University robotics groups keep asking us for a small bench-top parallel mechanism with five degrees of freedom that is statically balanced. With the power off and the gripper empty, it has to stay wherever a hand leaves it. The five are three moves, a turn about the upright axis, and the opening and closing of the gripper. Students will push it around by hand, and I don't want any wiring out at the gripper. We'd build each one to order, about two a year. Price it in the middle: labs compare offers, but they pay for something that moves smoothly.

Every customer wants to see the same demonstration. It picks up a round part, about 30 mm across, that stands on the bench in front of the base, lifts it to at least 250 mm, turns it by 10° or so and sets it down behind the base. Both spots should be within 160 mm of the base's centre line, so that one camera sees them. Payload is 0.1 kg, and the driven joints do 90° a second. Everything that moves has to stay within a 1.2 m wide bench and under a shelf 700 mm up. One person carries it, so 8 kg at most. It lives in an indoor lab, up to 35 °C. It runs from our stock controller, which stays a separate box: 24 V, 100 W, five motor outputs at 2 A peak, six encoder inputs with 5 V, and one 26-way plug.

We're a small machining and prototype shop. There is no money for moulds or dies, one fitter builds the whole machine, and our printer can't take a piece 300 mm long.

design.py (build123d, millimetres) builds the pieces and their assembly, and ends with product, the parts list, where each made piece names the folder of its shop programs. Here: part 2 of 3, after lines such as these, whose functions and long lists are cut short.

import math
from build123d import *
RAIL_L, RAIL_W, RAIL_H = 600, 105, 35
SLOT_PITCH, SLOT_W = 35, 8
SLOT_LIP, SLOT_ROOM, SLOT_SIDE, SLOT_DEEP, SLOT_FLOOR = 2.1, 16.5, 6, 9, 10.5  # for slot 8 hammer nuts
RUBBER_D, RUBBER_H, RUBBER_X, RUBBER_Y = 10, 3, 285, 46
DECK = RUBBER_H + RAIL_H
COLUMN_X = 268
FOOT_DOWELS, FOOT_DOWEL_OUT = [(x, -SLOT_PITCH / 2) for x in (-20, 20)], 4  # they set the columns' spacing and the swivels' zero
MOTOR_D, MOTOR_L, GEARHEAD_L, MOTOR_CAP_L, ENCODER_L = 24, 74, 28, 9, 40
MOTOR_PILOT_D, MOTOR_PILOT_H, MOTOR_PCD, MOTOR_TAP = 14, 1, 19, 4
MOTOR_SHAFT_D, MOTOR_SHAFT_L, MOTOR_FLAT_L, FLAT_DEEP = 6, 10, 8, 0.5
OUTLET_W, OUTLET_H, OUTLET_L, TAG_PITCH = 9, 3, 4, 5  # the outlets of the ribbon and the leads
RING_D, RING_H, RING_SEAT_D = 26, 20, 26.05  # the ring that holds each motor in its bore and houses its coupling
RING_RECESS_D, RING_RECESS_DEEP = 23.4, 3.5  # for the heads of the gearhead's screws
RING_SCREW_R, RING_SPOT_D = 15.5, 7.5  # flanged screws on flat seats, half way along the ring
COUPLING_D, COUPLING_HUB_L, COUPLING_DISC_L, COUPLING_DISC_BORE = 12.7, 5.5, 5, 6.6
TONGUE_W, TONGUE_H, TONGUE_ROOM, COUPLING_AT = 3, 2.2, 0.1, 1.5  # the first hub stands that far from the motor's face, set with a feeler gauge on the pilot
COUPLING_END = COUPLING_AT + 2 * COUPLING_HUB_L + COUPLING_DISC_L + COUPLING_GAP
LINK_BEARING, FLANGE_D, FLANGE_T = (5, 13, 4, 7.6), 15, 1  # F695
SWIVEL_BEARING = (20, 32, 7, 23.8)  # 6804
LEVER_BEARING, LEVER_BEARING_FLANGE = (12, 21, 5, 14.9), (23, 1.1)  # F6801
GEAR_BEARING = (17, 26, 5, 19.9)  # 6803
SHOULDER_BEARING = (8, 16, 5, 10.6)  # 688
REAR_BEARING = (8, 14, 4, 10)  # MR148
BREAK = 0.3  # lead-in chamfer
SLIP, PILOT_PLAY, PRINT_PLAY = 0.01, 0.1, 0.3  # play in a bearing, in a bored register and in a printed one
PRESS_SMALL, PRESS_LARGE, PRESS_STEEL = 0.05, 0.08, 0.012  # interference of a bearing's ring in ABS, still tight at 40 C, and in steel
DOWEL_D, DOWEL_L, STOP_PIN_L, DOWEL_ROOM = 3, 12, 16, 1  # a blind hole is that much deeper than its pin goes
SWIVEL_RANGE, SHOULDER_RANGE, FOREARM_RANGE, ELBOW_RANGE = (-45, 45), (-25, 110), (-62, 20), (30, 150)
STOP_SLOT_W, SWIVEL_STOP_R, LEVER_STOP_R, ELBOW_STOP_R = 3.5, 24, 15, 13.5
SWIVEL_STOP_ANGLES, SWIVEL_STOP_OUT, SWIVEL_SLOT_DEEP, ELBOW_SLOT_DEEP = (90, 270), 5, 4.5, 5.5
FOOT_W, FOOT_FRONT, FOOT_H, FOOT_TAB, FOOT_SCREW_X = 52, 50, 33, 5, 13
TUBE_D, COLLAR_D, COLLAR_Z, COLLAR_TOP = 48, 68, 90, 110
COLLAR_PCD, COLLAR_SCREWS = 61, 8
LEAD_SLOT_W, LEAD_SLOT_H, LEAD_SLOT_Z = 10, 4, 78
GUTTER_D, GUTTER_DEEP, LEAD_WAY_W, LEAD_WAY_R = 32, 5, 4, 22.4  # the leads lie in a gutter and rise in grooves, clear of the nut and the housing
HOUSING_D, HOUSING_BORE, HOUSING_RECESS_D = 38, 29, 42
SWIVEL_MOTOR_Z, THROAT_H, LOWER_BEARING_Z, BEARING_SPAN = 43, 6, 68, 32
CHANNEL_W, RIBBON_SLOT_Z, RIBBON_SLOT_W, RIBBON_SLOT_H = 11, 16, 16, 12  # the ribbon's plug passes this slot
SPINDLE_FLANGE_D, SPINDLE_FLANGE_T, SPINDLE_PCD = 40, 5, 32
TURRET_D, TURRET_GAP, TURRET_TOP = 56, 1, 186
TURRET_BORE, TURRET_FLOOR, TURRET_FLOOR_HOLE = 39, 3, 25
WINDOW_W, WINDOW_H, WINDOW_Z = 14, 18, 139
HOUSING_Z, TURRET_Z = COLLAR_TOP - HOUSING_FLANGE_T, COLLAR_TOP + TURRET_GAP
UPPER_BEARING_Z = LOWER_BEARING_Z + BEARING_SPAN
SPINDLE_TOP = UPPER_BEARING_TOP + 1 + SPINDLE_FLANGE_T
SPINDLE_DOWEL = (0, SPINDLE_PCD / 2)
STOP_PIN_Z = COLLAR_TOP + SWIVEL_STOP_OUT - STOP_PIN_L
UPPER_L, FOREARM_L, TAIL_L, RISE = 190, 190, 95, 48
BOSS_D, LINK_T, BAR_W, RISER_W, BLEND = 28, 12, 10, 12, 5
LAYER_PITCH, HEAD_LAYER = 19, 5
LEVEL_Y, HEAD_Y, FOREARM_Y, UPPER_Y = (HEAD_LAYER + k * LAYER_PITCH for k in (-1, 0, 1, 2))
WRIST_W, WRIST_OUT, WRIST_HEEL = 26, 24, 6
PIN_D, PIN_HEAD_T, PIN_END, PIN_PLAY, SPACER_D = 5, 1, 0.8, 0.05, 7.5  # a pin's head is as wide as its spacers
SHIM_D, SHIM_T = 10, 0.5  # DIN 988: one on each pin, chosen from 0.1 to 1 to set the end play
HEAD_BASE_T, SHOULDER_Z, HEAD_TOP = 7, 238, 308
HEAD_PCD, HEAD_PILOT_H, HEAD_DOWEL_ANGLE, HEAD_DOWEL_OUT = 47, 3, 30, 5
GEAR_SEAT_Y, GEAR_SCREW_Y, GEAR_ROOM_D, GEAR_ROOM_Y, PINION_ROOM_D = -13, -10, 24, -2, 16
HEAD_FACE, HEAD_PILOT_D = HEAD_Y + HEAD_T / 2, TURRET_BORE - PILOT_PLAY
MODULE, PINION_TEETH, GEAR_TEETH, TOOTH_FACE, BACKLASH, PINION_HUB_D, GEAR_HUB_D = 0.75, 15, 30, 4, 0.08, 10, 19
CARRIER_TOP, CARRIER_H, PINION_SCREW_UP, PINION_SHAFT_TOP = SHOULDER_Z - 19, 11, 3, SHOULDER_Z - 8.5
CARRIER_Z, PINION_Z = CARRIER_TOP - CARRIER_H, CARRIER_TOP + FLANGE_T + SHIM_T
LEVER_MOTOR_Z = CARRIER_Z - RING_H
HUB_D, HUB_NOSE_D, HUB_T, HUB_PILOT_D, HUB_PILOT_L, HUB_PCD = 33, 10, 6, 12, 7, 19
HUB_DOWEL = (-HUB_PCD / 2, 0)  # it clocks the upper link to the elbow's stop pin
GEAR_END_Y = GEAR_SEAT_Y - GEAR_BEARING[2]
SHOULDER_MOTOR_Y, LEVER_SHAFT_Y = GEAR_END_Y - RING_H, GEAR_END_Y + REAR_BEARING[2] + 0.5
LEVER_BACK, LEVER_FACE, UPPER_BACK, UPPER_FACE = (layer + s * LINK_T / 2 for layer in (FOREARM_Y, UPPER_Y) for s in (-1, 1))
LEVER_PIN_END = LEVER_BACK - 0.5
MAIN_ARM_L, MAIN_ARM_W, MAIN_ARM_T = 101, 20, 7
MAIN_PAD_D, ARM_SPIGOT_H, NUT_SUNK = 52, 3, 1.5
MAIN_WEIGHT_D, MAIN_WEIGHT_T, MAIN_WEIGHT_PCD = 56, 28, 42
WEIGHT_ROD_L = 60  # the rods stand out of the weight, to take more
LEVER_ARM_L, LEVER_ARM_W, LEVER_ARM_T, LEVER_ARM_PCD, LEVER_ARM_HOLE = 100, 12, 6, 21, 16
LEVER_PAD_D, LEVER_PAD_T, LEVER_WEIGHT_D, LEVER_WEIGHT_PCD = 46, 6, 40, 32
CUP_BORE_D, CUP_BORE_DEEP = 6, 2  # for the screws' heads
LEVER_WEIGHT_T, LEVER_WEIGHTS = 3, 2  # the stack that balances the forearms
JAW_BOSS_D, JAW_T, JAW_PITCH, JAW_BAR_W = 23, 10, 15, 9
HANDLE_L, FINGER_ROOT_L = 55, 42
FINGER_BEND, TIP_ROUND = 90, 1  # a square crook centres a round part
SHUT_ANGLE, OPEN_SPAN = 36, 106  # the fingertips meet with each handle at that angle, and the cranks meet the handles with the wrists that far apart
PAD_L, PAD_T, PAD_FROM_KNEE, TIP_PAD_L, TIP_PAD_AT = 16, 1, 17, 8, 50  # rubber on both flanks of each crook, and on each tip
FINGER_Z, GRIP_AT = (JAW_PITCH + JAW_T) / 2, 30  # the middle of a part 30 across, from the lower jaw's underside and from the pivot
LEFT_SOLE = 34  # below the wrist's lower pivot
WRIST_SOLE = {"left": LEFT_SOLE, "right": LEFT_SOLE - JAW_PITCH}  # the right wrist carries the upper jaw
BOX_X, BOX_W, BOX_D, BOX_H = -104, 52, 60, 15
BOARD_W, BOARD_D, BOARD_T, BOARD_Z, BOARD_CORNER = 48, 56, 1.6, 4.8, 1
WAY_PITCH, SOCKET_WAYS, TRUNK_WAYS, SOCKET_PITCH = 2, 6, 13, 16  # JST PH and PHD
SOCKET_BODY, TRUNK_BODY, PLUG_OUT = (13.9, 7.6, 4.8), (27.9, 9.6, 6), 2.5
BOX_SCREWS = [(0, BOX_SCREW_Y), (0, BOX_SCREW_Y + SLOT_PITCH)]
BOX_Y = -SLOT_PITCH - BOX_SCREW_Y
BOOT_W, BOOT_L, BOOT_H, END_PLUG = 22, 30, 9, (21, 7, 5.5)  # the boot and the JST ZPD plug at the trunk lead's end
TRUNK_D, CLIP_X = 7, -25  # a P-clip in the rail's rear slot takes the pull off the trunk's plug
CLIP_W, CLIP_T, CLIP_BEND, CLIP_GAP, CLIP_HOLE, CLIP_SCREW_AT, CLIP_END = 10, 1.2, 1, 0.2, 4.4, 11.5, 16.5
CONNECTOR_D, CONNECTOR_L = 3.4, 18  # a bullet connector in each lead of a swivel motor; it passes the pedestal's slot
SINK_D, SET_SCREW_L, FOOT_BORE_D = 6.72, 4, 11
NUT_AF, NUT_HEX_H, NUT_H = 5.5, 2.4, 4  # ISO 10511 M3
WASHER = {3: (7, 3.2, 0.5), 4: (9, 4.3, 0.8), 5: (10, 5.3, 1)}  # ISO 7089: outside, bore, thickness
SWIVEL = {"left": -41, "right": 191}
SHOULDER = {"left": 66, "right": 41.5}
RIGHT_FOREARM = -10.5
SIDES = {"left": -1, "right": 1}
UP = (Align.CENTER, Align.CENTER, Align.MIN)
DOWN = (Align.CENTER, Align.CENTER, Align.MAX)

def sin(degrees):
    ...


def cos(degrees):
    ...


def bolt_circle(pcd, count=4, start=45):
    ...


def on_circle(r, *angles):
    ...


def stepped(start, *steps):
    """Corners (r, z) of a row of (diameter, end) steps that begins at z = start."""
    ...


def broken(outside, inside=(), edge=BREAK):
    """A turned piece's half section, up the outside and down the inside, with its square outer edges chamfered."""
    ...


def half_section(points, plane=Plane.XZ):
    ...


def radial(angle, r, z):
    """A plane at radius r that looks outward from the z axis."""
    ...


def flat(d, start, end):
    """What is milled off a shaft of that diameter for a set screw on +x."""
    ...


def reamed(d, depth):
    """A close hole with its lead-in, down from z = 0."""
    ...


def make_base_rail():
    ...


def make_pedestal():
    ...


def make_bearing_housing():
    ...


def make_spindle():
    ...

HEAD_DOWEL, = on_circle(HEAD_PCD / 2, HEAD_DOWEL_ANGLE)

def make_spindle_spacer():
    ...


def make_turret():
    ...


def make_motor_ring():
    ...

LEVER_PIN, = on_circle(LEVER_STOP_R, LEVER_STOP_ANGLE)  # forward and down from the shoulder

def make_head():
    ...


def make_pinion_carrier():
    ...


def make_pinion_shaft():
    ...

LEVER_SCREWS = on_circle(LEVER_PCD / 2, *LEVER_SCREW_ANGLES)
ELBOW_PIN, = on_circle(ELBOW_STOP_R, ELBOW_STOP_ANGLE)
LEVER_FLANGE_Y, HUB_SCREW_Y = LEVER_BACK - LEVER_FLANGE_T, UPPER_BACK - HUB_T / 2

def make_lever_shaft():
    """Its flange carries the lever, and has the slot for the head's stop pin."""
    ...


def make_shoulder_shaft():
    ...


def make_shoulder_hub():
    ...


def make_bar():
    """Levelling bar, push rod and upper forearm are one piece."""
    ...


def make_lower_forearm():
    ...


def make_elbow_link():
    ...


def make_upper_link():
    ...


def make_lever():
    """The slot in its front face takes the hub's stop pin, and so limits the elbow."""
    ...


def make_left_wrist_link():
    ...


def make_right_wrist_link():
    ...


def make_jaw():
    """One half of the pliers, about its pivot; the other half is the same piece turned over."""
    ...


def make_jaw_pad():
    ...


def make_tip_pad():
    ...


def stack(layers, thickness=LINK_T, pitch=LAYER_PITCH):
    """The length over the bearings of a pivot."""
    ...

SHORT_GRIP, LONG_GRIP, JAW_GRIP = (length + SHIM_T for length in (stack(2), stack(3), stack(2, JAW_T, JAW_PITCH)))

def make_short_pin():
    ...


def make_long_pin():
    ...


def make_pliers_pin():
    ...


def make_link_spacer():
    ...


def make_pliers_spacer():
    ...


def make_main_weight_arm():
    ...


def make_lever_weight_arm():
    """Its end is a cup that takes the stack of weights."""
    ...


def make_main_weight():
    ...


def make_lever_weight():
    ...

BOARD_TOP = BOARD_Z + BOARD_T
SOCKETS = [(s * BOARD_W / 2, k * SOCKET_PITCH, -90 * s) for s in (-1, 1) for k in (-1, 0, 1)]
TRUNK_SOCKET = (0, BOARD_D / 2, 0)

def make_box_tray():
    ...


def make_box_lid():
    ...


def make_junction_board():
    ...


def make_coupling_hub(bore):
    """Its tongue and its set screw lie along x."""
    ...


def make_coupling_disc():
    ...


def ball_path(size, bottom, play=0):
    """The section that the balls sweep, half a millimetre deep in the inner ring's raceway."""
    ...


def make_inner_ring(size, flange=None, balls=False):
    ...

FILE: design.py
def make_outer_ring(size, flange=None, balls=False):
    """With its two seals or shields. A flanged ring has the underside of its flange (diameter, thickness) on z = 0."""
    _, d, width, land = size
    bottom = flange[1] - width if flange else 0
    top, shield = bottom + width, d - (d - land) / 3
    outside = stepped(bottom, (d, 0), (flange[0], top)) if flange else stepped(bottom, (d, top))
    with BuildPart() as ring:
        revolve(half_section(broken(outside, stepped(bottom, (shield, bottom + 0.3), (land + 0.1, top - 0.3), (shield, top)), 0.2)), Axis.Z)
        if flange or balls:
            revolve(ball_path(size, bottom), Axis.Z)
    return ring.part


def make_can(length, seams):
    """A gear motor or encoder behind its flange: the ribbon leaves its cap on +x."""
    with BuildPart() as can:
        revolve(half_section(broken(stepped(-length, (MOTOR_D, 0), (MOTOR_PILOT_D - 2 * SLIP, MOTOR_PILOT_H)))), Axis.Z)
        with BuildSketch(Plane.XZ):
            with Locations(*[(MOTOR_D / 2, -z) for z in seams]):
                Rectangle(0.8, 0.6)
        revolve(axis=Axis.Z, mode=Mode.SUBTRACT)
        with Locations((0, 0, MOTOR_PILOT_H)):
            Hole(MOTOR_SHAFT_D / 2 + 0.05, MOTOR_PILOT_H + MOTOR_TAP)
        with Locations(*bolt_circle(MOTOR_PCD)):
            Cylinder(1, MOTOR_TAP, align=DOWN, mode=Mode.SUBTRACT)
        with Locations((MOTOR_D / 2, 0, MOTOR_CAP_L / 2 - length)):
            Box(2 * OUTLET_H, OUTLET_W, OUTLET_L)
    return can.part


def make_gear_motor():
    with BuildPart() as motor:
        add(make_can(MOTOR_L, (GEARHEAD_L, MOTOR_L - MOTOR_CAP_L)))
        with Locations(*[(-MOTOR_D / 2, s * TAG_PITCH / 2, MOTOR_CAP_L / 2 - MOTOR_L) for s in (-1, 1)]):
            Box(2 * OUTLET_H, 2, 2)  # the bushes that hold its two leads
    return motor.part


def make_encoder():
    return make_can(ENCODER_L, (ENCODER_L - MOTOR_CAP_L,))


def make_output_shaft():
    with BuildPart() as shaft:
        revolve(half_section(broken(stepped(-MOTOR_TAP, (MOTOR_SHAFT_D - SLIP, MOTOR_SHAFT_L)))), Axis.Z)
        add(flat(MOTOR_SHAFT_D, MOTOR_SHAFT_L - MOTOR_FLAT_L, MOTOR_SHAFT_L), mode=Mode.SUBTRACT)
    return shaft.part


def make_bevel(teeth, mate, bore, hub, screw_at, first_gap):
    """A straight bevel wheel with its cone's apex at the origin and its hub toward -z; hub lists (diameter, end) steps, and the set screw lies on +x."""
    hub_d, (end_d, hub_end) = hub[0][0], hub[-1]
    cone = math.degrees(math.atan2(teeth, mate))
    slant = MODULE * math.hypot(teeth, mate) / 2
    small = 1 - TOOTH_FACE / slant
    back = lambda h, k=1: (k * (slant * sin(cone) + h * cos(cone)), k * (h * sin(cone) - slant * cos(cone)))
    heel = back(max(-1.6 * MODULE, (hub_d / 2 - slant * sin(cone)) / cos(cone)))
    toe = back(-1.4 * MODULE, small)
    blank = [(bore / 2, toe[1]), toe, back(MODULE, small), back(MODULE), heel, *stepped(heel[1] - 0.2, *hub)[:-1], (end_d / 2, hub_end + BREAK), (end_d / 2 - BREAK, hub_end),
             (bore / 2 + BREAK, hub_end), (bore / 2, hub_end + BREAK)]
    pitch = slant * math.tan(math.radians(cone))  # pitch radius of the spur wheel that the back cone unrolls to
    base, root = pitch * cos(20), pitch - 1.2 * MODULE
    involute = lambda r: math.tan(a := math.acos(min(base / r, 1))) - a
    half_gap = lambda r: (math.pi * MODULE + BACKLASH) / 4 / pitch + involute(r) - involute(pitch)
    flank = [(r * math.cos(half_gap(r)) - pitch, r * math.sin(half_gap(r))) for r in (root + k * 2.5 * MODULE / 6 for k in range(7))]
    with BuildPart() as gap:
        for k in (small - 0.1, 1.08):
            with BuildSketch(Plane((back(0, k)[0], 0, back(0, k)[1]), x_dir=(cos(cone), 0, sin(cone)), z_dir=(-sin(cone), 0, cos(cone)))):
                with BuildLine():
                    one, other = (Spline(*[(k * h, s * k * w) for h, w in flank]) for s in (-1, 1))
                    Line(one @ 0, other @ 0)
                    Line(one @ 1, other @ 1)
                make_face()
        loft(ruled=True)
    with BuildPart() as wheel:
        revolve(half_section(blank), Axis.Z)
        with PolarLocations(0, teeth, first_gap):
            add(gap.part, mode=Mode.SUBTRACT)
        with Locations(radial(0, 0, screw_at)):
            Cylinder(1.5, hub_d, align=UP, mode=Mode.SUBTRACT)
    return wheel.part


PINION_END = PINION_Z - SHOULDER_Z
PINION_SCREW = PINION_END + PINION_SCREW_UP


def make_bevel_pinion():
    return make_bevel(PINION_TEETH, GEAR_TEETH, PIN_D, [(PINION_HUB_D, PINION_END)], PINION_SCREW, 270)


def make_bevel_gear():
    """Its hub runs in the head's rear bearing, and holds the shoulder shaft's."""
    seat, width = REAR_BEARING[1] + SLIP, REAR_BEARING[2]
    with BuildPart() as gear:
        add(make_bevel(GEAR_TEETH, PINION_TEETH, LEVER_BEARING[0], [(GEAR_HUB_D, GEAR_SEAT_Y), (GEAR_BEARING[0] + PRESS_STEEL, GEAR_END_Y)], GEAR_SCREW_Y, 90 + 180 / GEAR_TEETH))
        with Locations(Plane((0, 0, GEAR_END_Y), z_dir=(0, 0, -1))):
            add(reamed(seat, width), mode=Mode.SUBTRACT)
    return gear.part


def make_socket(size):
    width, depth, height = size
    with BuildPart() as body:
        Box(width, depth, height, align=(Align.CENTER, Align.MAX, Align.MIN))
        with Locations((0, 0, height / 2)):
            Box(width - 1.2, 2 * (depth - 3), height - 1.2, mode=Mode.SUBTRACT)
            Box(3, 2 * (depth - 3), height, align=UP, mode=Mode.SUBTRACT)  # keyway
    return body.part


def make_plug(size):
    width, depth, height = size
    with BuildPart() as body:
        with Locations((0, PLUG_OUT, height / 2)):
            Box(width - 1.17, PLUG_OUT + depth - 3, height - 1.24, align=(Align.CENTER, Align.MAX, Align.CENTER))
            Box(2.9, PLUG_OUT + depth - 3, height / 2, align=(Align.CENTER, Align.MAX, Align.MIN))  # key
    return body.part


def make_controller_plug():
    """The lead enters the boot at the origin, and the contacts look along +y."""
    with BuildPart() as plug:
        with BuildSketch() as plan:
            flank = [(BOOT_H / 2, 0), (BOOT_W / 2, BOOT_L / 2), (BOOT_W / 2, BOOT_L)]
            Polygon(*flank, *[(-x, y) for x, y in reversed(flank)], align=None)
            fillet(plan.vertices(), 1)
        extrude(amount=BOOT_H / 2, both=True)
        with Locations((0, BOOT_L - 1)):
            Box(*END_PLUG, align=(Align.CENTER, Align.MIN, Align.CENTER))
    return plug.part


def make_p_clip():
    """The lower leg lies on z = 0, the lead runs along y, and the screw is at +x."""
    loop_r, bend_r = (TRUNK_D + CLIP_T) / 2, CLIP_BEND + CLIP_T / 2
    loop_z, leg_z = loop_r + CLIP_T / 2, 1.5 * CLIP_T + CLIP_GAP
    fall = math.degrees(math.asin((loop_z - leg_z - bend_r) / (loop_r + bend_r)))
    bend_x = (loop_r + bend_r) * cos(fall)
    with BuildPart() as clip:
        with BuildLine(Plane.XZ) as path:
            Line((CLIP_END, CLIP_T / 2), (0, CLIP_T / 2))
            CenterArc((0, loop_z), loop_r, -90, -270 - fall)
            CenterArc((bend_x, leg_z + bend_r), bend_r, 180 - fall, 90 + fall)
            Line((bend_x, leg_z), (CLIP_END, leg_z))
        with BuildSketch(Plane((CLIP_END, 0, CLIP_T / 2), x_dir=(0, 1, 0), z_dir=(-1, 0, 0))):
            Rectangle(CLIP_W, CLIP_T)
        sweep(path=path.line)
        with Locations((CLIP_SCREW_AT, 0)):
            Hole(CLIP_HOLE / 2)
        fillet(clip.edges().filter_by(Axis.Z).group_by(Axis.X)[-1], 0.4 * CLIP_W)
    return clip.part


# ---------------------------------------------------------------- pose


def polar(length, angle):
    return Vector(length * cos(angle), length * sin(angle))


def heading(vector):
    return math.degrees(math.atan2(vector.Y, vector.X))


# Both wrists stand at one height, which settles the left forearm.
FOREARM = {"left": math.degrees(math.asin(sin(RIGHT_FOREARM) + UPPER_L / FOREARM_L * (sin(SHOULDER["right"]) - sin(SHOULDER["left"])))), "right": RIGHT_FOREARM}
FLIP = Rot(180, 0, 0)


def column(side):
    return Pos(SIDES[side] * COLUMN_X, 0, DECK)


def limb(side):
    return column(side) * Rot(0, 0, SWIVEL[side])


def pivots(side):
    """Each pivot in the limb's plane, from the shoulder: forward and up."""
    upper, fore, tail, rise = polar(UPPER_L, SHOULDER[side]), polar(FOREARM_L, FOREARM[side]), polar(-TAIL_L, FOREARM[side]), Vector(0, RISE)
    return {"shoulder": Vector(), "level": rise, "lever": tail, "tail": upper + tail, "elbow": upper, "top elbow": upper + rise, "wrist": upper + fore, "top wrist": upper + fore + rise}


def in_limb(side, pivot, y, angle=0):
    """A place on that pivot, with x along the link and z toward the motor's side."""
    point = pivots(side)[pivot]
    return limb(side) * Pos(point.X, y, SHOULDER_Z + point.Y) * Rot(90, 0, 0) * Rot(0, 0, angle)


def handle_eye(side):
    """The underside of the pliers' handle on the wrist's upright axis."""
    wrist = pivots(side)["wrist"]
    return (limb(side) * Pos(wrist.X + WRIST_OUT, HEAD_Y, SHOULDER_Z + wrist.Y - WRIST_SOLE[side] - JAW_PITCH)).position


def pliers_pivot():
    """The underside of the lower jaw on the pliers' own axis."""
    left, right = handle_eye("left"), handle_eye("right") - Vector(0, 0, JAW_PITCH)
    return (left + right) / 2 + polar(math.sqrt(HANDLE_L**2 - (right - left).length ** 2 / 4), heading(right - left) - 90)


def jaw_place(side):
    place = Pos(pliers_pivot()) * Rot(0, 0, heading(pliers_pivot() - handle_eye(side)))
    return place * Pos(0, 0, JAW_PITCH + JAW_T) * FLIP if side == "right" else place


def drive_angles(x, y, z, turn, span):
    """How far the five drives move from the pose to set the middle of the grip at x, y and z above the table, with the fingers turned from +x and the wrists span apart."""
    middle = Vector(x, y) - polar(GRIP_AT + math.sqrt(HANDLE_L**2 - span**2 / 4), turn)
    rise = z - FINGER_Z + JAW_PITCH + LEFT_SOLE - DECK - SHOULDER_Z
    angles = {}
    for side, s in SIDES.items():
        eye = middle - Vector(s * COLUMN_X, 0) + polar(s * span / 2, turn + 90)
        reach = math.sqrt(eye.length**2 - HEAD_Y**2)
        wrist = Vector(reach - WRIST_OUT, rise)
        fold = math.degrees(math.acos(wrist.length / (UPPER_L + FOREARM_L)))
        angles[f"{side} swivel"] = (heading(eye) - heading(Vector(reach, HEAD_Y)) - SWIVEL[side] + 180) % 360 - 180
        angles[f"{side} shoulder"] = heading(wrist) + fold - SHOULDER[side]
    angles["right lever"] = heading(wrist) - fold - RIGHT_FOREARM
    return {joint: round(angle, 2) for joint, angle in angles.items()}


# ---------------------------------------------------------------- putting it together

places, bodies, joins, order = {}, {"frame": []}, [], []
named = {}


def xyz(vector):
    return [round(v, 6) for v in vector]


def way_of(place, way=(0, 0, 1)):
    return xyz((place * Pos(way)).position - place.position)


def new_copy(piece, place, body):
    places.setdefault(piece, []).append(place)
    bodies.setdefault(body, []).append(name := f"{piece}-{len(places[piece])}")
    return name


def put(steps, names, way, travel):
    steps.append({"put": names, "from": way, "travel": travel} if steps else {"put": names})


def fit(steps, piece, place, body, travel=20, way=(0, 0, 1)):
    """One copy, brought in along its own z unless another way is given."""
    name = new_copy(piece, place, body)
    put(steps, [name], way_of(place, way), travel)
    return name


def fit_pattern(steps, piece, place, points, body, travel, pressed_into=None):
    names = [new_copy(piece, place * Pos(x, y), body) for x, y in points]
    put(steps, names, way_of(place), travel)
    if pressed_into:
        joins.extend([name, pressed_into, "press"] for name in names)
    return names


def fit_bearing(steps, piece, place, seat, outer_body, inner_body, way=(0, 0, 1), travel=10):
    outer, inner = new_copy(f"{piece} outer ring", place, outer_body), new_copy(f"{piece} inner ring", place, inner_body)
    put(steps, [outer, inner], way_of(place, way), travel)
    if seat:
        joins.append([outer, seat, "press"])
    return inner


def fit_bearing_pair(steps, middle, thickness, link, body, pin_body):
    for turn in (Location(), FLIP):
        fit_bearing(steps, "Link bearing", middle * turn * Pos(0, 0, thickness / 2), link, body, pin_body)


def fit_group(steps, name, group, way, travel):
    """A group is built aside on the bench, and goes in as one."""
    order.append({"group": name, "steps": group})
    put(steps, [f"@{name}"], way, travel)


def fit_set_screw(steps, place, flat_r, z, body):
    return fit(steps, "Set screw", place * radial(0, flat_r + SET_SCREW_L, z).location, body, 14)


def fit_dowels(steps, piece, place, points, body, pressed_into):
    """They stand on that place, and come from above it."""
    return fit_pattern(steps, piece, place, points, body, STOP_PIN_L + 2, pressed_into)


def fit_coupling_hub(steps, place, body, piece="Coupling hub", bore=MOTOR_SHAFT_D):
    fit(steps, piece, place, body, 12)
    fit_set_screw(steps, place, bore / 2 - FLAT_DEEP, COUPLING_HUB_L / 2, body)


def driven_hub(shaft, motor_z):
    return shaft * Pos(0, 0, motor_z + COUPLING_END) * FLIP


def fit_motor(steps, key, piece, fixed, turning, z, outlet, body, shaft_body, travel):
    """A gear motor or encoder gets its half of the coupling and its ring on the bench, and plugs onto the other half. The ribbon's outlet is turned from the ring's screws by that angle."""
    face, axis = fixed * Pos(0, 0, z), turning * Pos(0, 0, z) * Rot(0, 0, 90)
    named[key] = [new_copy(piece, face * Rot(0, 0, outlet), body), new_copy(f"{piece} shaft", axis, shaft_body)]
    group = [{"put": named[key]}]
    fit_coupling_hub(group, axis * Pos(0, 0, COUPLING_AT), shaft_body)
    fit(group, "Coupling disc", axis * Pos(0, 0, COUPLING_AT + COUPLING_HUB_L), shaft_body)
    fit(group, "Motor ring", face, body)
    fit_pattern(group, "Motor screw", face * Pos(0, 0, RING_H - RING_RECESS_DEEP), bolt_circle(MOTOR_PCD), body, 26)
    fit_group(steps, f"{key} motor", group, way_of(face, (0, 0, math.copysign(1, travel))), abs(travel))
    for angle in (0, 180):
        fit(steps, "Ring screw", face * radial(angle, RING_SCREW_R, RING_H / 2).location, body, 18)


def fit_spacer(steps, piece, pin, place, body):
    joins.append([fit(steps, piece, place, body, 42), pin, "press"])


def fit_circlip(steps, pin_place, grip, body):
    fit(steps, "Shim ring", pin_place * Pos(0, 0, grip - SHIM_T), body, 8)
    fit(steps, "Circlip", pin_place * Pos(0, 0, grip + PIN_PLAY), body, 8)


def build_base():
    feet = [new_copy("Rubber foot", Pos(a * RUBBER_X, b * RUBBER_Y, RUBBER_H), "frame") for a in (-1, 1) for b in (-1, 1)]
    put(order, feet, None, 0)
    rail = fit(order, "Base rail", Pos(0, 0, RUBBER_H + RAIL_H / 2), "frame")
    joins.extend([foot, rail, "glue"] for foot in feet)
    nuts = [new_copy("Box slot nut", Pos(BOX_X + x, BOX_Y + y, DECK - SLOT_LIP), "frame") for x, y in BOX_SCREWS]
    put(order, nuts, [-1, 0, 0], RAIL_L / 2)


def build_column(side):
    base, top, head = column(side), limb(side), f"{side} head"
    foot_screws = [(a * FOOT_SCREW_X, b * SLOT_PITCH) for a in (-1, 1) for b in (-1, 1)]
    put(order, [new_copy("Slot nut", base * Pos(x, y, -SLOT_LIP), "frame") for x, y in foot_screws], [SIDES[side], 0, 0], 60)
    steps = []
    pedestal = fit(steps, "Pedestal", base, "frame")
    collar = bolt_circle(COLLAR_PCD, COLLAR_SCREWS)
    fit_pattern(steps, "Insert M2", base * Pos(0, 0, HOUSING_Z), collar, "frame", 8, pedestal)
    fit_dowels(steps, "Dowel", base * Pos(0, 0, DOWEL_L - FOOT_DOWEL_OUT) * FLIP, [(x, -y) for x, y in FOOT_DOWELS], "frame", pedestal)
    fit_group(order, f"{side} pedestal", steps, [0, 0, 1], 20)
    fit_pattern(order, "Foot washer", base * Pos(0, 0, FOOT_TAB), foot_screws, "frame", 35)
    fit_pattern(order, "Foot screw", base * Pos(0, 0, FOOT_TAB + WASHER[5][2]), foot_screws, "frame", 45)

    fit_motor(order, f"{side} swivel", "Gear motor", base, top, SWIVEL_MOTOR_Z, 90, "frame", head, 140)

    steps = []
    housing = fit(steps, "Bearing housing", base, "frame")
    stop = fit_dowels(steps, "Stop pin", base * Pos(0, 0, STOP_PIN_Z), on_circle(SWIVEL_STOP_R, *SWIVEL_STOP_ANGLES), "frame", housing)[0]
    fit_bearing(steps, "Swivel bearing", top * Pos(0, 0, LOWER_BEARING_Z), housing, "frame", head, (0, 0, -1))
    fit(steps, "Spindle spacer", top * Pos(0, 0, LOWER_BEARING_Z + SWIVEL_BEARING[2]), head, 45)
    fit_bearing(steps, "Swivel bearing", top * Pos(0, 0, UPPER_BEARING_Z), housing, "frame", head)
    spindle = []
    fit_dowels(spindle, "Dowel", top * Pos(0, 0, SPINDLE_TOP - SPINDLE_FLANGE_T), [SPINDLE_DOWEL], head, fit(spindle, "Spindle", top, head))
    fit_group(steps, f"{side} spindle unit", spindle, [0, 0, 1], 65)
    fit(steps, "Spindle nut", top * Pos(0, 0, LOWER_BEARING_Z) * FLIP, head)
    fit_coupling_hub(steps, driven_hub(top, SWIVEL_MOTOR_Z), head)
    fit_group(order, f"{side} swivel cartridge", steps, [0, 0, 1], 55)
    fit_pattern(order, "Screw M2x10", base * Pos(0, 0, COLLAR_TOP), collar, "frame", 15)

    steps = []
    turret = fit(steps, "Turret", top, head)
    named[f"{side} swivel stop"] = [turret, stop]
    fit_pattern(steps, "Insert M3", top * Pos(0, 0, TURRET_TOP), bolt_circle(HEAD_PCD, 3, 90), head, 8, turret)
    fit_dowels(steps, "Dowel", top * Pos(0, 0, TURRET_TOP + HEAD_DOWEL_OUT - DOWEL_L), [HEAD_DOWEL], head, turret)
    fit_group(order, f"{side} turret", steps, [0, 0, 1], 25)
    fit_pattern(order, "Screw M3x8", top * Pos(0, 0, SPINDLE_TOP + TURRET_FLOOR), bolt_circle(SPINDLE_PCD), head, 82)


def shoulder_axis(side, angle=0):
    """z along the shoulder's axis, counted as the limb's y."""
    return in_limb(side, "shoulder", 0, angle) * FLIP


# The link that each pin is counted with, and the first and last layer that it passes. Every pin goes in toward the motor's side
PINS = {"level": ("head", HEAD_Y, LEVEL_Y), "lever": ("lever", UPPER_Y, FOREARM_Y), "tail": ("push rod", UPPER_Y, FOREARM_Y), "elbow": ("lower forearm", UPPER_Y, HEAD_Y),
        "top elbow": ("elbow link", FOREARM_Y, LEVEL_Y), "wrist": ("wrist", FOREARM_Y, HEAD_Y), "top wrist": ("wrist", FOREARM_Y, HEAD_Y)}


def pin_of(side, pivot):
    """Its piece, its grip, the place of its head and its body."""
    body, first, last = PINS[pivot]
    piece, grip = ("Long pin", LONG_GRIP) if first - last > LAYER_PITCH else ("Short pin", SHORT_GRIP)
    return piece, grip, in_limb(side, pivot, first + stack(1) / 2), f"{side} {body}"


def fit_link_spacer(steps, side, pivot, layers=1):
    _, _, place, body = pin_of(side, pivot)
    fit_spacer(steps, "Link spacer", named[f"{side} {pivot} pin"], place * Pos(0, 0, stack(layers)), body)


def fit_eye(steps, side, pivot, layer, link, body):
    """The two bearings of an eye. In the first layer, its pin follows on the bench, and the spacer that keeps it there."""
    piece, _, place, pin_body = pin_of(side, pivot)
    fit_bearing_pair(steps, in_limb(side, pivot, layer), LINK_T, link, body, pin_body)
    if layer == PINS[pivot][1]:
        named[f"{side} {pivot} pin"] = fit(steps, piece, place, pin_body, 60, (0, 0, -1))
        fit_link_spacer(steps, side, pivot)


def link_group(side, piece, body, layer, angle, start, eyes):
    steps, body = [], f"{side} {body}"
    named[body + " piece"] = link = fit(steps, piece, in_limb(side, start, layer + LINK_T / 2, angle), body)
    for pivot in eyes:
        fit_eye(steps, side, pivot, layer, link, body)
    return steps


def build_head(side):
    top, head, lever, pinion = limb(side), *(f"{side} {body}" for body in ("head", "lever", "pinion"))
    fixed, on_lever, inward = shoulder_axis(side), shoulder_axis(side, FOREARM[side]), (0, 0, -1)
    steps = []
    casing = fit(steps, "Head", top, head)
    fit_eye(steps, side, "level", HEAD_Y, casing, head)
    fit_bearing(steps, "Lever bearing", fixed * Pos(0, 0, HEAD_FACE - LEVER_BEARING_FLANGE[1]), casing, head, lever)
    named[f"{side} lever stop pin"], = fit_dowels(steps, "Stop pin", fixed * Pos(0, 0, LEVER_PIN_END - STOP_PIN_L), [(LEVER_PIN[0], -LEVER_PIN[1])], head, casing)

    group = []
    wheel = fit(group, "Bevel gear", on_lever, lever)
    joins.append([fit_bearing(group, "Gear bearing", fixed * Pos(0, 0, GEAR_END_Y), casing, head, lever, inward), wheel, "press"])
    fit_group(steps, f"{side} gear unit", group, way_of(fixed, inward), 40)

    group, turned = [], top * Rot(0, 0, FOREARM[side] * GEAR_TEETH / PINION_TEETH)
    carrier = fit(group, "Pinion carrier", top * Pos(0, 0, CARRIER_Z), head)
    fit_bearing_pair(group, top * Pos(0, 0, CARRIER_Z + CARRIER_H / 2), CARRIER_H, carrier, head, pinion)
    fit(group, "Pinion shaft", turned, pinion, 30, inward)
    fit(group, "Shim ring", turned * Pos(0, 0, PINION_Z - SHIM_T), pinion)
    named[f"{side} bevels"] = [fit(group, "Bevel pinion", turned * Pos(0, 0, SHOULDER_Z), pinion), wheel]
    fit_set_screw(group, turned, PIN_D / 2 - FLAT_DEEP, PINION_Z + PINION_SCREW_UP, pinion)
    fit_coupling_hub(group, driven_hub(turned, LEVER_MOTOR_Z), pinion, "Pinion coupling hub", PIN_D)
    fit_group(steps, f"{side} pinion unit", group, [0, 0, -1], 55)
    fit_motor(steps, f"{side} lever", "Gear motor" if side == "right" else "Encoder", top, turned, LEVER_MOTOR_Z, 180, head, pinion, -30)
    fit_group(order, f"{side} head unit", steps, [0, 0, 1], 82)
    fit_pattern(order, "Screw M3x12", top * Pos(0, 0, TURRET_TOP + HEAD_BASE_T), bolt_circle(HEAD_PCD, 3, 90), head, HEAD_TOP - TURRET_TOP + 10)


def build_shoulder(side):
    head, lever, upper = (f"{side} {body}" for body in ("head", "lever", "upper link"))
    fixed, on_lever, on_upper = shoulder_axis(side), shoulder_axis(side, FOREARM[side]), shoulder_axis(side, SHOULDER[side])
    outer, inward = way_of(fixed), (0, 0, -1)
    group = []
    shaft = fit(group, "Lever shaft", on_lever, lever)
    named[f"{side} lever stop"] = [shaft, named[f"{side} lever stop pin"]]
    fit_bearing(group, "Shoulder bearing", fixed * Pos(0, 0, LEVER_FACE - SHOULDER_BEARING[2]), shaft, lever, upper)

    steps = link_group(side, "Lever", "lever", FOREARM_Y, FOREARM[side], "shoulder", ["lever"])
    arm, piece = in_limb(side, "lever", LEVER_BACK, FOREARM[side]), named[f"{lever} piece"]
    fit_pattern(steps, "Insert M2", arm, bolt_circle(LEVER_ARM_PCD), lever, 8, piece)
    fit_pattern(steps, "Insert M3", in_limb(side, "shoulder", LEVER_BACK, FOREARM[side]), LEVER_SCREWS, lever, 8, piece)
    fit(steps, "Lever weight arm", arm, lever)
    fit_pattern(steps, "Screw M2x10", arm * Pos(0, 0, LEVER_ARM_T), bolt_circle(LEVER_ARM_PCD), lever, 15)
    fit_group(steps, f"{side} lever shaft unit", group, way_of(fixed, inward), 20)
    fit_pattern(steps, "Lever screw", in_limb(side, "shoulder", LEVER_FLANGE_Y, FOREARM[side]), LEVER_SCREWS, lever, 40)
    fit_group(order, f"{side} lever unit", steps, outer, 45)
    fit_set_screw(order, on_lever, LEVER_BEARING[0] / 2 - FLAT_DEEP, GEAR_SCREW_Y, lever)

    steps = []
    fit(steps, "Shoulder shaft", on_upper, upper)
    fit_bearing(steps, "Rear bearing", fixed * Pos(0, 0, GEAR_END_Y), None, lever, upper, travel=65)
    fit_coupling_hub(steps, driven_hub(on_upper, SHOULDER_MOTOR_Y), upper)
    fit_group(order, f"{side} shoulder shaft unit", steps, way_of(fixed, inward), 90)

    steps = []
    hub = fit(steps, "Shoulder hub", on_upper, upper)
    named[f"{side} elbow stop"] = [*fit_dowels(steps, "Dowel", on_upper * Pos(0, 0, UPPER_BACK - DOWEL_L), [ELBOW_PIN], upper, hub), piece]
    fit_dowels(steps, "Dowel", on_upper * Pos(0, 0, UPPER_BACK - HUB_T), [HUB_DOWEL], upper, hub)
    fit_group(order, f"{side} hub unit", steps, outer, 22)
    fit_set_screw(order, on_upper, SHOULDER_BEARING[0] / 2 - FLAT_DEEP, HUB_SCREW_Y, upper)
    fit_motor(order, f"{side} shoulder", "Gear motor", fixed, on_upper, SHOULDER_MOTOR_Y, 0, head, upper, -25)


def build_limb(side):
    """Link by link; each pivot is closed as soon as its last link is on."""
    upper, fore = SHOULDER[side], FOREARM[side]
    outer, inner = way_of(limb(side), (0, 1, 0)), way_of(limb(side), (0, -1, 0))

    def hang(body, steps, way, travel, *closed):
        fit_group(order, f"{side} {body} unit", steps, way, travel)
        for pivot in closed:
            _, grip, place, pin_body = pin_of(side, pivot)
            fit_circlip(order, place, grip, pin_body)

    def link(piece, body, layer, angle, eyes, *more):
        hang(body, link_group(side, piece, body, layer, angle, eyes[0], eyes), *more)

    body, axis = f"{side} upper link", shoulder_axis(side, upper)
    hang("upper link", link_group(side, "Upper link", "upper link", UPPER_Y, upper, "shoulder", ["elbow"]), outer, 15)
    fit(order, "Main weight arm", in_limb(side, "shoulder", UPPER_FACE + MAIN_ARM_T, upper), body, 10, (0, 0, -1))
    fit_pattern(order, "Hub washer", axis * Pos(0, 0, UPPER_FACE + MAIN_ARM_T), bolt_circle(HUB_PCD), body, 5)
    fit_pattern(order, "Screw M3x25", axis * Pos(0, 0, UPPER_FACE + MAIN_ARM_T + WASHER[3][2]), bolt_circle(HUB_PCD), body, 30)

    link("Bar", "push rod", UPPER_Y, upper, ["lever", "tail"], outer, 25, "lever")
    link("Lower forearm", "lower forearm", FOREARM_Y, fore, ["elbow", "tail", "wrist"], inner, 42, "tail")
    fit_link_spacer(order, side, "elbow", 2)
    link("Elbow link", "elbow link", HEAD_Y, 90, ["elbow", "top elbow"], inner, 20, "elbow")
    link("Bar", "upper forearm", FOREARM_Y, fore, ["top elbow", "top wrist"], outer, 42)
    fit_link_spacer(order, side, "top elbow", 2)
    link("Bar", "levelling bar", LEVEL_Y, upper, ["level", "top elbow"], inner, 20, "level", "top elbow")
    steps = link_group(side, f"{side.title()} wrist link", "wrist", HEAD_Y, 0, "wrist", ["wrist", "top wrist"])
    fit_bearing_pair(steps, Pos(handle_eye(side)) * Pos(0, 0, JAW_PITCH + JAW_T / 2), JAW_T, named[f"{side} wrist piece"], f"{side} wrist", f"{side} wrist")
    hang("wrist", steps, inner, 20, "wrist", "top wrist")

def build_pliers():
    """They are closed on the bench, with a pin standing captive in each handle, and rise into both wrists."""
    eyes = {side: Pos(handle_eye(side)) for side in SIDES}
    centre, up, under = Pos(pliers_pivot()), Pos(0, 0, JAW_T / 2), Pos(0, 0, -FLANGE_T)
    flanks = [Pos(FINGER_ROOT_L, 0) * Rot(0, 0, turn) * Pos(along, -JAW_BAR_W / 2) for turn, along in ((0, -PAD_FROM_KNEE), (-FINGER_BEND, PAD_FROM_KNEE))]
    pads = [*[("Jaw pad", flank) for flank in flanks], ("Tip pad", Rot(0, 0, -SHUT_ANGLE) * Pos(TIP_PAD_AT, PAD_T))]
    pliers = []
    for side, lift in (("left", 0), ("right", JAW_PITCH)):
        steps, body = [], f"{side} jaw"
        named[body] = jaw = fit(steps, "Jaw", jaw_place(side), body)
        fit_bearing_pair(steps, eyes[side] * up, JAW_T, jaw, body, f"{side} wrist")
        fit_bearing_pair(steps, centre * up * Pos(0, 0, lift), JAW_T, jaw, body, "left jaw")
        for piece, at in pads:
            joins.append([fit(steps, piece, jaw_place(side) * at * Pos(0, 0, FINGER_Z) * Rot(90, 0, 0), body, 5), jaw, "glue"])
        for at, pin_body in [(eyes[side], f"{side} wrist")] + ([] if lift else [(centre, body)]):
            pin = fit(steps, "Pliers pin", at * under, pin_body, 35, (0, 0, -1))
            fit_spacer(steps, "Pliers spacer", pin, at * under * Pos(0, 0, stack(1, JAW_T)), pin_body)
        fit_group(pliers, f"{side} jaw unit", steps, [0, 0, 1], 25)
    fit_circlip(pliers, centre * under, JAW_GRIP, "left jaw")
    fit_group(order, "pliers", pliers, [0, 0, -1], 25)
    for side, at in eyes.items():
        fit_circlip(order, at * under, JAW_GRIP, f"{side} wrist")


def build_weights(side):
    body, pad = f"{side} upper link", shoulder_axis(side, SHOULDER[side]) * Pos(-MAIN_ARM_L, 0, UPPER_FACE)
    holes = bolt_circle(MAIN_WEIGHT_PCD)
    fit_pattern(order, "Lock nut M3", pad * Pos(0, 0, NUT_SUNK) * FLIP, holes, body, 8)
    fit_pattern(order, "Weight rod", pad * Pos(0, 0, NUT_SUNK - NUT_H - 1 + WEIGHT_ROD_L), holes, body, 15)
    fit(order, "Main weight", pad * Pos(0, 0, MAIN_ARM_T), body, WEIGHT_ROD_L)
    fit_pattern(order, "Lock nut M3", pad * Pos(0, 0, MAIN_ARM_T + MAIN_WEIGHT_T), holes, body, 35)
    body, pad = f"{side} lever", in_limb(side, "lever", LEVER_BACK, FOREARM[side]) * Pos(-LEVER_ARM_L, 0)
    holes = bolt_circle(LEVER_WEIGHT_PCD, start=0)
    for k in range(LEVER_WEIGHTS):
        fit(order, "Lever weight", pad * Pos(0, 0, k * LEVER_WEIGHT_T), body)
    fit_pattern(order, "Screw M3x16", pad * FLIP * Pos(0, 0, LEVER_PAD_T - CUP_BORE_DEEP), holes, body, 20)
    fit_pattern(order, "Lock nut M3", pad * Pos(0, 0, LEVER_WEIGHTS * LEVER_WEIGHT_T), holes, body, 8)


BOX = Pos(BOX_X, BOX_Y, DECK)
CONTROLLER_PLUG = Pos(545, 115, BOOT_H / 2) * Rot(0, 0, 170)
CLIP = Plane((CLIP_X, RAIL_W / 2, RUBBER_H + RAIL_H / 2 - CLIP_SCREW_AT), x_dir=(0, 0, 1), z_dir=(0, 1, 0)).location


def socket_place(x, y, turn):
    return BOX * Pos(x, y, BOARD_TOP) * Rot(0, 0, turn)


def build_junction_box():
    fit(order, "Box tray", BOX, "frame")
    steps, sockets = [], [*[("Lead", s) for s in SOCKETS], ("Trunk", TRUNK_SOCKET)]
    board = fit(steps, "Junction board", BOX * Pos(0, 0, BOARD_Z), "frame")
    for kind, at in sockets:
        joins.append([fit(steps, f"{kind} socket", socket_place(*at), "frame", 10), board, "solder"])
    fit_group(order, "junction board", steps, [0, 0, 1], 15)
    fit(order, "Box lid", BOX, "frame")
    fit_pattern(order, "Box screw", BOX * Pos(0, 0, BOX_H), BOX_SCREWS, "frame", 25)
    for kind, at in sockets:
        plug = fit(order, f"{kind} plug", socket_place(*at), "frame", 12, (0, 1, 0))
        joins.append([plug, plug.replace("plug", "socket"), "press"])
    screw, legs = CLIP * Pos(CLIP_SCREW_AT, 0), 2 * CLIP_T + CLIP_GAP
    put(order, [new_copy("Box slot nut", screw * Pos(0, 0, -SLOT_LIP) * Rot(0, 0, 90), "frame")], [-1, 0, 0], RAIL_L / 2)
    fit(order, "P-clip", CLIP, "frame")
    fit(order, "Clip washer", screw * Pos(0, 0, legs), "frame")
    fit(order, "Clip screw", screw * Pos(0, 0, legs + WASHER[4][2]), "frame")
    fit(order, "Controller plug", CONTROLLER_PLUG, "frame")


def build():
    build_base()
    for side in SIDES:
        build_column(side)
        build_head(side)
        build_shoulder(side)
        build_limb(side)
    build_pliers()
    for side in SIDES:
        build_weights(side)
    build_junction_box()
    for key in CONNECTOR_AT:
        fit(order, "Lead connector", connector_place(key), "frame")


def copies(piece, shape):
    return [place * shape for place in places[piece]]


# ---------------------------------------------------------------- cables

LEAD_D, RIBBON_WAYS = 1.5, 4
RESTING = 10  # lower than this, a cable lies level on the table
RIBBON, RED, BLACK = "#9c9cab plastic", "#a8261c plastic", "black plastic"


def on(body, place, *points):
    """Points of a cable that a body carries, given from that place."""
    return [(body, (place * Pos(point)).position) for point in points]


def loose(*points):
    return on("frame", Location(), *points)


def cable(d, finishes, route, first, last, across=(1, 0, 0)):
    """One cable for each finish, side by side at the plugs' pitch; first and last are the ways in which it leaves and arrives."""
    spots = [point for _, point in route]
    ways = [Vector(first), *[((b - a).normalized() * (c - b).length + (c - b).normalized() * (b - a).length).normalized() for a, b, c in zip(spots, spots[1:], spots[2:])], Vector(last)]
    ways = [Vector(way.X, way.Y).normalized() if spot.Z < RESTING else way for way, spot in zip(ways, spots)]
    sideways = [Vector(across)]
    for way in ways[1:]:
        level, before = way.cross(Vector(0, 0, 1)), sideways[-1]
        flat = level * math.copysign(1, level.dot(before)) if level.length > 0.7 else before - way * before.dot(way)
        sideways.append(flat.normalized())
    return [{"d": d, "finish": finish, "through": [[body, xyz(point + side * WAY_PITCH * (k - (len(finishes) - 1) / 2)), xyz(way)] for (body, point), way, side in zip(route, ways, sideways)]}
            for k, finish in enumerate(finishes)]


def into_plug(number, way, behind=True):
    """The end of a route at one of the six plugs, that many ways from its middle."""
    x, y, turn = SOCKETS[number]
    out = math.copysign(1, x)
    y += out * way * WAY_PITCH
    bend = 15 + (BOARD_D / 2 - y) * 0.8
    points = [(x + out * 12, y, BOARD_TOP + SOCKET_BODY[2] / 2), (x + out * PLUG_OUT, y, BOARD_TOP + SOCKET_BODY[2] / 2)]
    if behind:
        lane = RAIL_W / 2 - BOX_Y + bend * 0.6
        points = [(x + out * (bend + 70), lane, 2 - DECK), (x + out * (bend + 25), lane - 2, -15), (x + out * (bend + 5), RAIL_W / 2 - BOX_Y, 7), (x + out * bend, y + 16, 7), *points]
    return on("frame", BOX, *points), (-out, 0, 0)


def ribbon(route, first, across, number, behind=True):
    end, last = into_plug(number, -1, behind)
    return cable(WAY_PITCH, [RIBBON] * RIBBON_WAYS, route + end, first, last, across)


def lead(finish, route, first, number, behind=True):
    end, last = into_plug(number, 1.5 if finish == RED else 2.5, behind)
    return cable(LEAD_D, [finish], route + end, first, last)


def beside(route, step):
    return [(body, point + Vector(step)) for body, point in route]


# The loops in which the cables hang
LOOPS = {
    "left swivel ribbon": loose((-275, 50, 58), (-305, 45, 66), (-318, 5, 72), (-312, -32, 80), (-285, -48, 84), (-254, -45, 85), (-220, -25, 77), (-196, -15, 92), (-172, -8, 108), (-158, -18, 85), (-156, -28, 56)),
    "left swivel front": loose((-260, -38, 111), (-246, -36, 98), (-224, -20, 90), (-200, 0, 92), (-170, 10, 107), (-145, 15, 87), (-140, 5, 66), (-153, -12, 56)),
    "left swivel side": loose((-303, -6, 112), (-299, -24, 98), (-286, -36, 92), (-264, -40, 93), (-222, -36, 86), (-203, -42, 65), (-188, -38, 52), (-178, -22, 58), (-177, -10, 73), (-162, -7, 72), (-154, -17, 57)),
    "left shoulder ribbon": loose((-306, -75, 258), (-307, -40, 232), (-306, 0, 192), (-288, 42, 140), (-272, 68, 70), (-258, 80, 24)),
    "left shoulder leads": loose((-345, -55, 250), (-322, -45, 222), (-324, -44, 204), (-314, -28, 188), (-304, 8, 178), (-280, 44, 125), (-266, 62, 60), (-252, 72, 22)),
    "left lever ribbon": loose((-296, 45, 150), (-280, 60, 100), (-262, 62, 45), (-246, 68, 18)),
    "right swivel ribbon": loose((268, 48, 54), (262, 64, 35), (245, 72, 8), (205, 72, 2)),
    "right swivel front": loose((260, -38, 109), (247, -34, 93), (223, -5, 74), (190, 25, 54), (180, 52, 46), (170, 62, 18), (135, 66, 2)),
    "right swivel side": loose((229, 0, 111), (222, 6, 88), (207, 25, 67), (178, 40, 61), (158, 52, 54), (148, 62, 22), (115, 68, 2)),
    "right shoulder ribbon": loose((216, 96, 245), (213, 88, 204), (210, 75, 160), (213, 65, 125), (235, 58, 106), (280, 52, 98), (327, 50, 104), (378, 62, 100), (394, 85, 112), (363, 96, 141),
                                   (320, 95, 148), (292, 90, 105), (275, 84, 30), (235, 82, 2)),
    "right shoulder leads": loose((262, 105, 248), (250, 82, 232), (256, 60, 205), (272, 56, 130), (278, 74, 40), (245, 77, 6)),
    "right lever ribbon": loose((321, 30, 169), (296, 52, 166), (244, 42, 163), (204, 20, 158), (176, 0, 139), (174, -20, 122), (190, -35, 104), (224, -56, 70), (262, -68, 32), (292, -66, 22),
                                (312, -30, 28), (323, 15, 34), (318, 65, 20), (290, 92, 6), (235, 93, 2)),
    "right lever leads": loose((318, 22, 178), (308, 45, 150), (292, 68, 90), (286, 88, 35), (250, 88, 7)),
}


# The point of its loop at which each lead of a swivel motor has its connector: a pin on the red lead, a socket on the black one
CONNECTOR_AT = {"left swivel front": 5, "left swivel side": 4, "right swivel front": 2, "right swivel side": 2}


def connector_place(key):
    before, here, after = (point for _, point in LOOPS[key][CONNECTOR_AT[key] - 1:][:3])
    return Plane(here, z_dir=(here - before).normalized() + (after - here).normalized()).location


def through_connector(key):
    k = CONNECTOR_AT[key]
    return LOOPS[key][:k] + on("frame", connector_place(key), *[(0, 0, share * CONNECTOR_L) for share in (-0.6, -0.5, 0.5, 0.6)]) + LOOPS[key][k + 1:]


def swivel_cables(side, number):
    base, behind = column(side), side == "right"
    cap, r = SWIVEL_MOTOR_Z - MOTOR_L + MOTOR_CAP_L / 2, MOTOR_D / 2 + OUTLET_H * 0.75
    way, gutter, out = HOUSING_D / 2 + LEAD_D, SWIVEL_MOTOR_Z + RING_H - GUTTER_DEEP / 2, TUBE_D / 2 + 2
    band = on("frame", base, (0, r, cap + OUTLET_L / 2), (0, r, -5), (0, r + 0.2, RIBBON_SLOT_Z - 9), (0, r + 9, RIBBON_SLOT_Z), (0, r + 18, RIBBON_SLOT_Z + 0.5))
    rising = lambda x: on("frame", base, (x, -r, cap + 1), (x, -r - 0.5, 0), (x, -r - 1, SWIVEL_MOTOR_Z), (x, -r - 2, gutter - 3))
    front = rising(TAG_PITCH / 2) + on("frame", base, (0, -way, LOWER_BEARING_Z - 2), (0, -way, LEAD_SLOT_Z - 3.5), (0, -out, LEAD_SLOT_Z + 1))
    round_ = rising(-TAG_PITCH / 2) + on("frame", base, (-8, -17, gutter), (-16, -10, gutter), (-way + 0.4, -0.5, LOWER_BEARING_Z - 1), (-way, 0, LEAD_SLOT_Z - 3.5), (-out, 0, LEAD_SLOT_Z + 1))
    colours = (BLACK, RED) if behind else (RED, BLACK)
    return [*ribbon(band + LOOPS[f"{side} swivel ribbon"], (0, 0, 1), (1, 0, 0), number, behind),
            *lead(colours[0], front + through_connector(f"{side} swivel front"), (0, 0, 1), number, behind),
            *lead(colours[1], round_ + through_connector(f"{side} swivel side"), (0, 0, 1), number, behind)]


def shoulder_cables(side, number):
    head, cap, r = f"{side} head", shoulder_axis(side) * Pos(0, 0, SHOULDER_MOTOR_Y - MOTOR_L + MOTOR_CAP_L / 2), MOTOR_D / 2 + OUTLET_H
    found = ribbon(on(head, cap, (r, 0, 0), (r + 13, 4, 3)) + LOOPS[f"{side} shoulder ribbon"], way_of(cap, (1, 0, 0)), (0, 0, 1), number)
    for finish, s in ((RED, 1), (BLACK, -1)):
        tag = on(head, cap, (-r, s * TAG_PITCH / 2, 0), (-r - 8 + s, 8 + s, 3))
        found += lead(finish, tag + beside(LOOPS[f"{side} shoulder leads"], (s, s, s)), way_of(cap, (-1, 0, 0)), number)
    return found


def lever_cables(side, number):
    head, top, r = f"{side} head", limb(side), MOTOR_D / 2 + OUTLET_H
    outside, across = -TURRET_D / 2 - 6, way_of(top, (0, 1, 0))
    if side == "left":
        cap = LEVER_MOTOR_Z - ENCODER_L + MOTOR_CAP_L / 2
        route = on(head, top, (1 - r, 0, cap - OUTLET_L / 2), (-r, 0, WINDOW_Z + 10), (-r - 9, 0, WINDOW_Z), (outside, 0, WINDOW_Z - 3))
        return ribbon(route + LOOPS["left lever ribbon"], (0, 0, -1), across, number)
    cap = LEVER_MOTOR_Z - MOTOR_L + MOTOR_CAP_L / 2
    route = on(head, top, (1 - r, 0, cap + OUTLET_L / 2), (-r, 0, WINDOW_Z - 12), (-r - 9, 0, WINDOW_Z - 4), (outside, 0, WINDOW_Z - 4))
    found = ribbon(route + LOOPS["right lever ribbon"], (0, 0, 1), across, number)
    for finish, s in ((RED, 1), (BLACK, -1)):
        arc = [(r * cos(a) * 1.05, s * r * sin(a) * 1.05, WINDOW_Z + 5) for a in (45, 80, 115, 145)]
        route = on(head, top, (r - 0.5, s * TAG_PITCH / 2, cap + 1), (r, s * TAG_PITCH / 2, WINDOW_Z - 6), *arc, (-TURRET_BORE / 2 - 2, s * 3, WINDOW_Z + 5), (outside, s * 1.5, WINDOW_Z + 4))
        found += lead(finish, route + beside(LOOPS["right lever leads"], (s, -s, 0)), (0, 0, 1), number)
    return found


def trunk_cable():
    r, plug = TRUNK_D / 2, socket_place(*TRUNK_SOCKET)
    route = on("frame", plug, (0, PLUG_OUT, TRUNK_BODY[2] / 2)) + loose((-105, 40, 47), (-101, 60, 39), (-79, 71, 17), (-65, 67, 10))
    route += on("frame", CLIP, *[(0, y, CLIP_T + r) for y in (-1.2 * CLIP_W, 0, CLIP_W)]) + loose((19, 70, 9), (62, 76, 9))
    route += loose(*[(x, y, r) for x, y in ((135, 104), (270, 106), (325, 150), (362, 275), (415, 348), (470, 350), (526, 328), (555, 285), (563, 235), (554, 168))])
    return cable(TRUNK_D, ["#6b6b70 plastic"], route + on("frame", CONTROLLER_PLUG, (0, 0, 0)), (0, 1, 0), way_of(CONTROLLER_PLUG, (0, 1, 0)))


def all_cables():
    limbs = [each for side, first in (("left", 0), ("right", 3)) for k, cables in enumerate((swivel_cables, shoulder_cables, lever_cables))
             for each in cables(side, first + k)]
    return limbs + trunk_cable()


# ---------------------------------------------------------------- motion

DRIVEN = ("left swivel", "left shoulder", "right swivel", "right shoulder", "right lever")

# x, y, z, turn, span and seconds: down to a part on the table in front, grip, up and over the rail with a turn, down behind it, let go, and back
OPEN, GRIPPING, LOWEST = 92, 76, 16
PICK_AND_PLACE = [(0, -130, 260, 5, OPEN, 0.4), (30, -135, 140, 0, OPEN, 0.4), (44, -138, LOWEST, 0, OPEN, 0.5), (44, -138, LOWEST, 0, GRIPPING, 0.3),
                  (48, -135, 130, 0, GRIPPING, 0.5), (55, -90, 250, 0, GRIPPING, 0.4), (68, 0, 310, -5, GRIPPING, 0.4), (80, 85, 250, -10, GRIPPING, 0.4), (85, 130, 130, -12, GRIPPING, 0.4),
                  (85, 142, LOWEST, -12, GRIPPING, 0.5), (85, 142, LOWEST, -12, OPEN, 0.3), (82, 120, 180, -10, OPEN, 0.6), (55, 0, 320, 0, OPEN, 0.5), (10, -85, 320, 8, OPEN, 0.4)]


def hinge(name, on, moves, place, limits=None, pose=0):
    joint = {"name": name, "type": "hinge", "on": on, "moves": moves, "at": xyz(place.position), "axis": way_of(place)}
    return {**joint, "range": [round(end - pose, 1) for end in limits]} if limits else joint


def loop(one, other, place):
    return {"between": [one, other], "at": xyz(place.position), "axis": way_of(place)}


def limb_joints(side):
    def pinned(name, on, moves, pivot, y, *more):
        return hinge(f"{side} {name}", f"{side} {on}", f"{side} {moves}", in_limb(side, pivot, y), *more)

    inward = 90 + 90 * SIDES[side]
    return [hinge(f"{side} swivel", "frame", f"{side} head", limb(side) * Pos(0, 0, COLLAR_TOP), SWIVEL_RANGE, SWIVEL[side] - inward),
            pinned("shoulder", "head", "upper link", "shoulder", UPPER_Y, SHOULDER_RANGE, SHOULDER[side]),
            pinned("lever", "head", "lever", "shoulder", FOREARM_Y, FOREARM_RANGE, FOREARM[side]),
            hinge(f"{side} pinion", f"{side} head", f"{side} pinion", limb(side) * Pos(0, 0, LEVER_MOTOR_Z)),
            pinned("elbow", "upper link", "lower forearm", "elbow", FOREARM_Y, ELBOW_RANGE, 180 + FOREARM[side] - SHOULDER[side]),
            pinned("rod pivot", "lever", "push rod", "lever", UPPER_Y),
            pinned("level pivot", "head", "levelling bar", "level", LEVEL_Y),
            pinned("elbow link pivot", "lower forearm", "elbow link", "elbow", HEAD_Y),
            pinned("top elbow", "elbow link", "upper forearm", "top elbow", FOREARM_Y),
            pinned("wrist pivot", "lower forearm", "wrist", "wrist", HEAD_Y),
            hinge(f"{side} wrist", f"{side} wrist", f"{side} jaw", Pos(handle_eye(side)))]


def limb_loops(side):
    return [loop(f"{side} {one}", f"{side} {other}", in_limb(side, pivot, y)) for one, other, pivot, y in
            (("push rod", "lower forearm", "tail", FOREARM_Y), ("elbow link", "levelling bar", "top elbow", LEVEL_Y), ("wrist", "upper forearm", "top wrist", FOREARM_Y))]


def made(folder, material, finish, **more):
    return {"folder": folder, "material": material, "finish": finish, **more}


def tapped(d, pitch, start, end):
    return {"male": False, "d": d, "pitch": pitch, "from": xyz(start), "to": xyz(end)}


IVORY, ALUMINIUM, STAINLESS = "#e6e3cf plastic", "aluminium 6061-T6", "stainless steel 303"
GEAR_MOTOR = "coreless DC gear motor 24 mm, 24 V 20 W, planetary gearbox 19:1, 0.4 N m, 300 rpm, with leads and encoder 512 lines, suppressed with chokes and capacitors"
ENCODER = "incremental shaft encoder 24 mm, 5 V, 4096 lines"
FLANGED_BEARING = "flanged ball bearing F695 5 x 13 x 4, non-contact seals"
COUPLING = "Oldham coupling, size 13, 0.7 N m rated, 3.9 N m at peak"

if __name__ == "__main__":
    build()
    assembly = Compound(children=[
        *copies("Base rail", make_base_rail()),  # Base rail
        *copies("Pedestal", make_pedestal()),  # Pedestal
        *copies("Bearing housing", make_bearing_housing()),  # Bearing housing
        *copies("Spindle", make_spindle()),  # Spindle
        *copies("Spindle spacer", make_spindle_spacer()),  # Spindle spacer
        *copies("Turret", make_turret()),  # Turret
        *copies("Head", make_head()),  # Head
        *copies("Motor ring", make_motor_ring()),  # Motor ring
        *copies("Pinion carrier", make_pinion_carrier()),  # Pinion carrier
        *copies("Pinion shaft", make_pinion_shaft()),  # Pinion shaft
        *copies("Lever shaft", make_lever_shaft()),  # Lever shaft
        *copies("Shoulder shaft", make_shoulder_shaft()),  # Shoulder shaft
        *copies("Shoulder hub", make_shoulder_hub()),  # Shoulder hub
        *copies("Upper link", make_upper_link()),  # Upper link
        *copies("Lever", make_lever()),  # Lever
        *copies("Bar", make_bar()),  # Bar
        *copies("Lower forearm", make_lower_forearm()),  # Lower forearm
        *copies("Elbow link", make_elbow_link()),  # Elbow link
        *copies("Left wrist link", make_left_wrist_link()),  # Left wrist link
        *copies("Right wrist link", make_right_wrist_link()),  # Right wrist link
        *copies("Jaw", make_jaw()),  # Jaw
        *copies("Jaw pad", make_jaw_pad()),  # Jaw pad
        *copies("Tip pad", make_tip_pad()),  # Tip pad
        *copies("Short pin", make_short_pin()),  # Short pin
        *copies("Long pin", make_long_pin()),  # Long pin
        *copies("Pliers pin", make_pliers_pin()),  # Pliers pin
        *copies("Link spacer", make_link_spacer()),  # Link spacer
        *copies("Pliers spacer", make_pliers_spacer()),  # Pliers spacer
        *copies("Main weight arm", make_main_weight_arm()),  # Main weight arm
        *copies("Lever weight arm", make_lever_weight_arm()),  # Lever weight arm
        *copies("Main weight", make_main_weight()),  # Main weight
        *copies("Lever weight", make_lever_weight()),  # Lever weight
        *copies("Box tray", make_box_tray()),  # Box tray
        *copies("Box lid", make_box_lid()),  # Box lid
        *copies("Junction board", make_junction_board()),  # Junction board
        *copies("Gear motor", make_gear_motor()),  # Gear motor
        *copies("Gear motor shaft", make_output_shaft()),  # Gear motor shaft
        *copies("Encoder", make_encoder()),  # Encoder
        *copies("Encoder shaft", make_output_shaft()),  # Encoder shaft
        *copies("Coupling hub", make_coupling_hub(MOTOR_SHAFT_D)),  # Coupling hub
        *copies("Pinion coupling hub", make_coupling_hub(PIN_D)),  # Pinion coupling hub
        *copies("Coupling disc", make_coupling_disc()),  # Coupling disc
        *copies("Bevel pinion", make_bevel_pinion()),  # Bevel pinion
        *copies("Bevel gear", make_bevel_gear()),  # Bevel gear
        *copies("Link bearing outer ring", make_outer_ring(LINK_BEARING, (FLANGE_D, FLANGE_T))),  # Link bearing outer ring
        *copies("Link bearing inner ring", make_inner_ring(LINK_BEARING, (FLANGE_D, FLANGE_T))),  # Link bearing inner ring
        *copies("Swivel bearing outer ring", make_outer_ring(SWIVEL_BEARING)),  # Swivel bearing outer ring
        *copies("Swivel bearing inner ring", make_inner_ring(SWIVEL_BEARING)),  # Swivel bearing inner ring
        *copies("Lever bearing outer ring", make_outer_ring(LEVER_BEARING, LEVER_BEARING_FLANGE)),  # Lever bearing outer ring
        *copies("Lever bearing inner ring", make_inner_ring(LEVER_BEARING, LEVER_BEARING_FLANGE)),  # Lever bearing inner ring
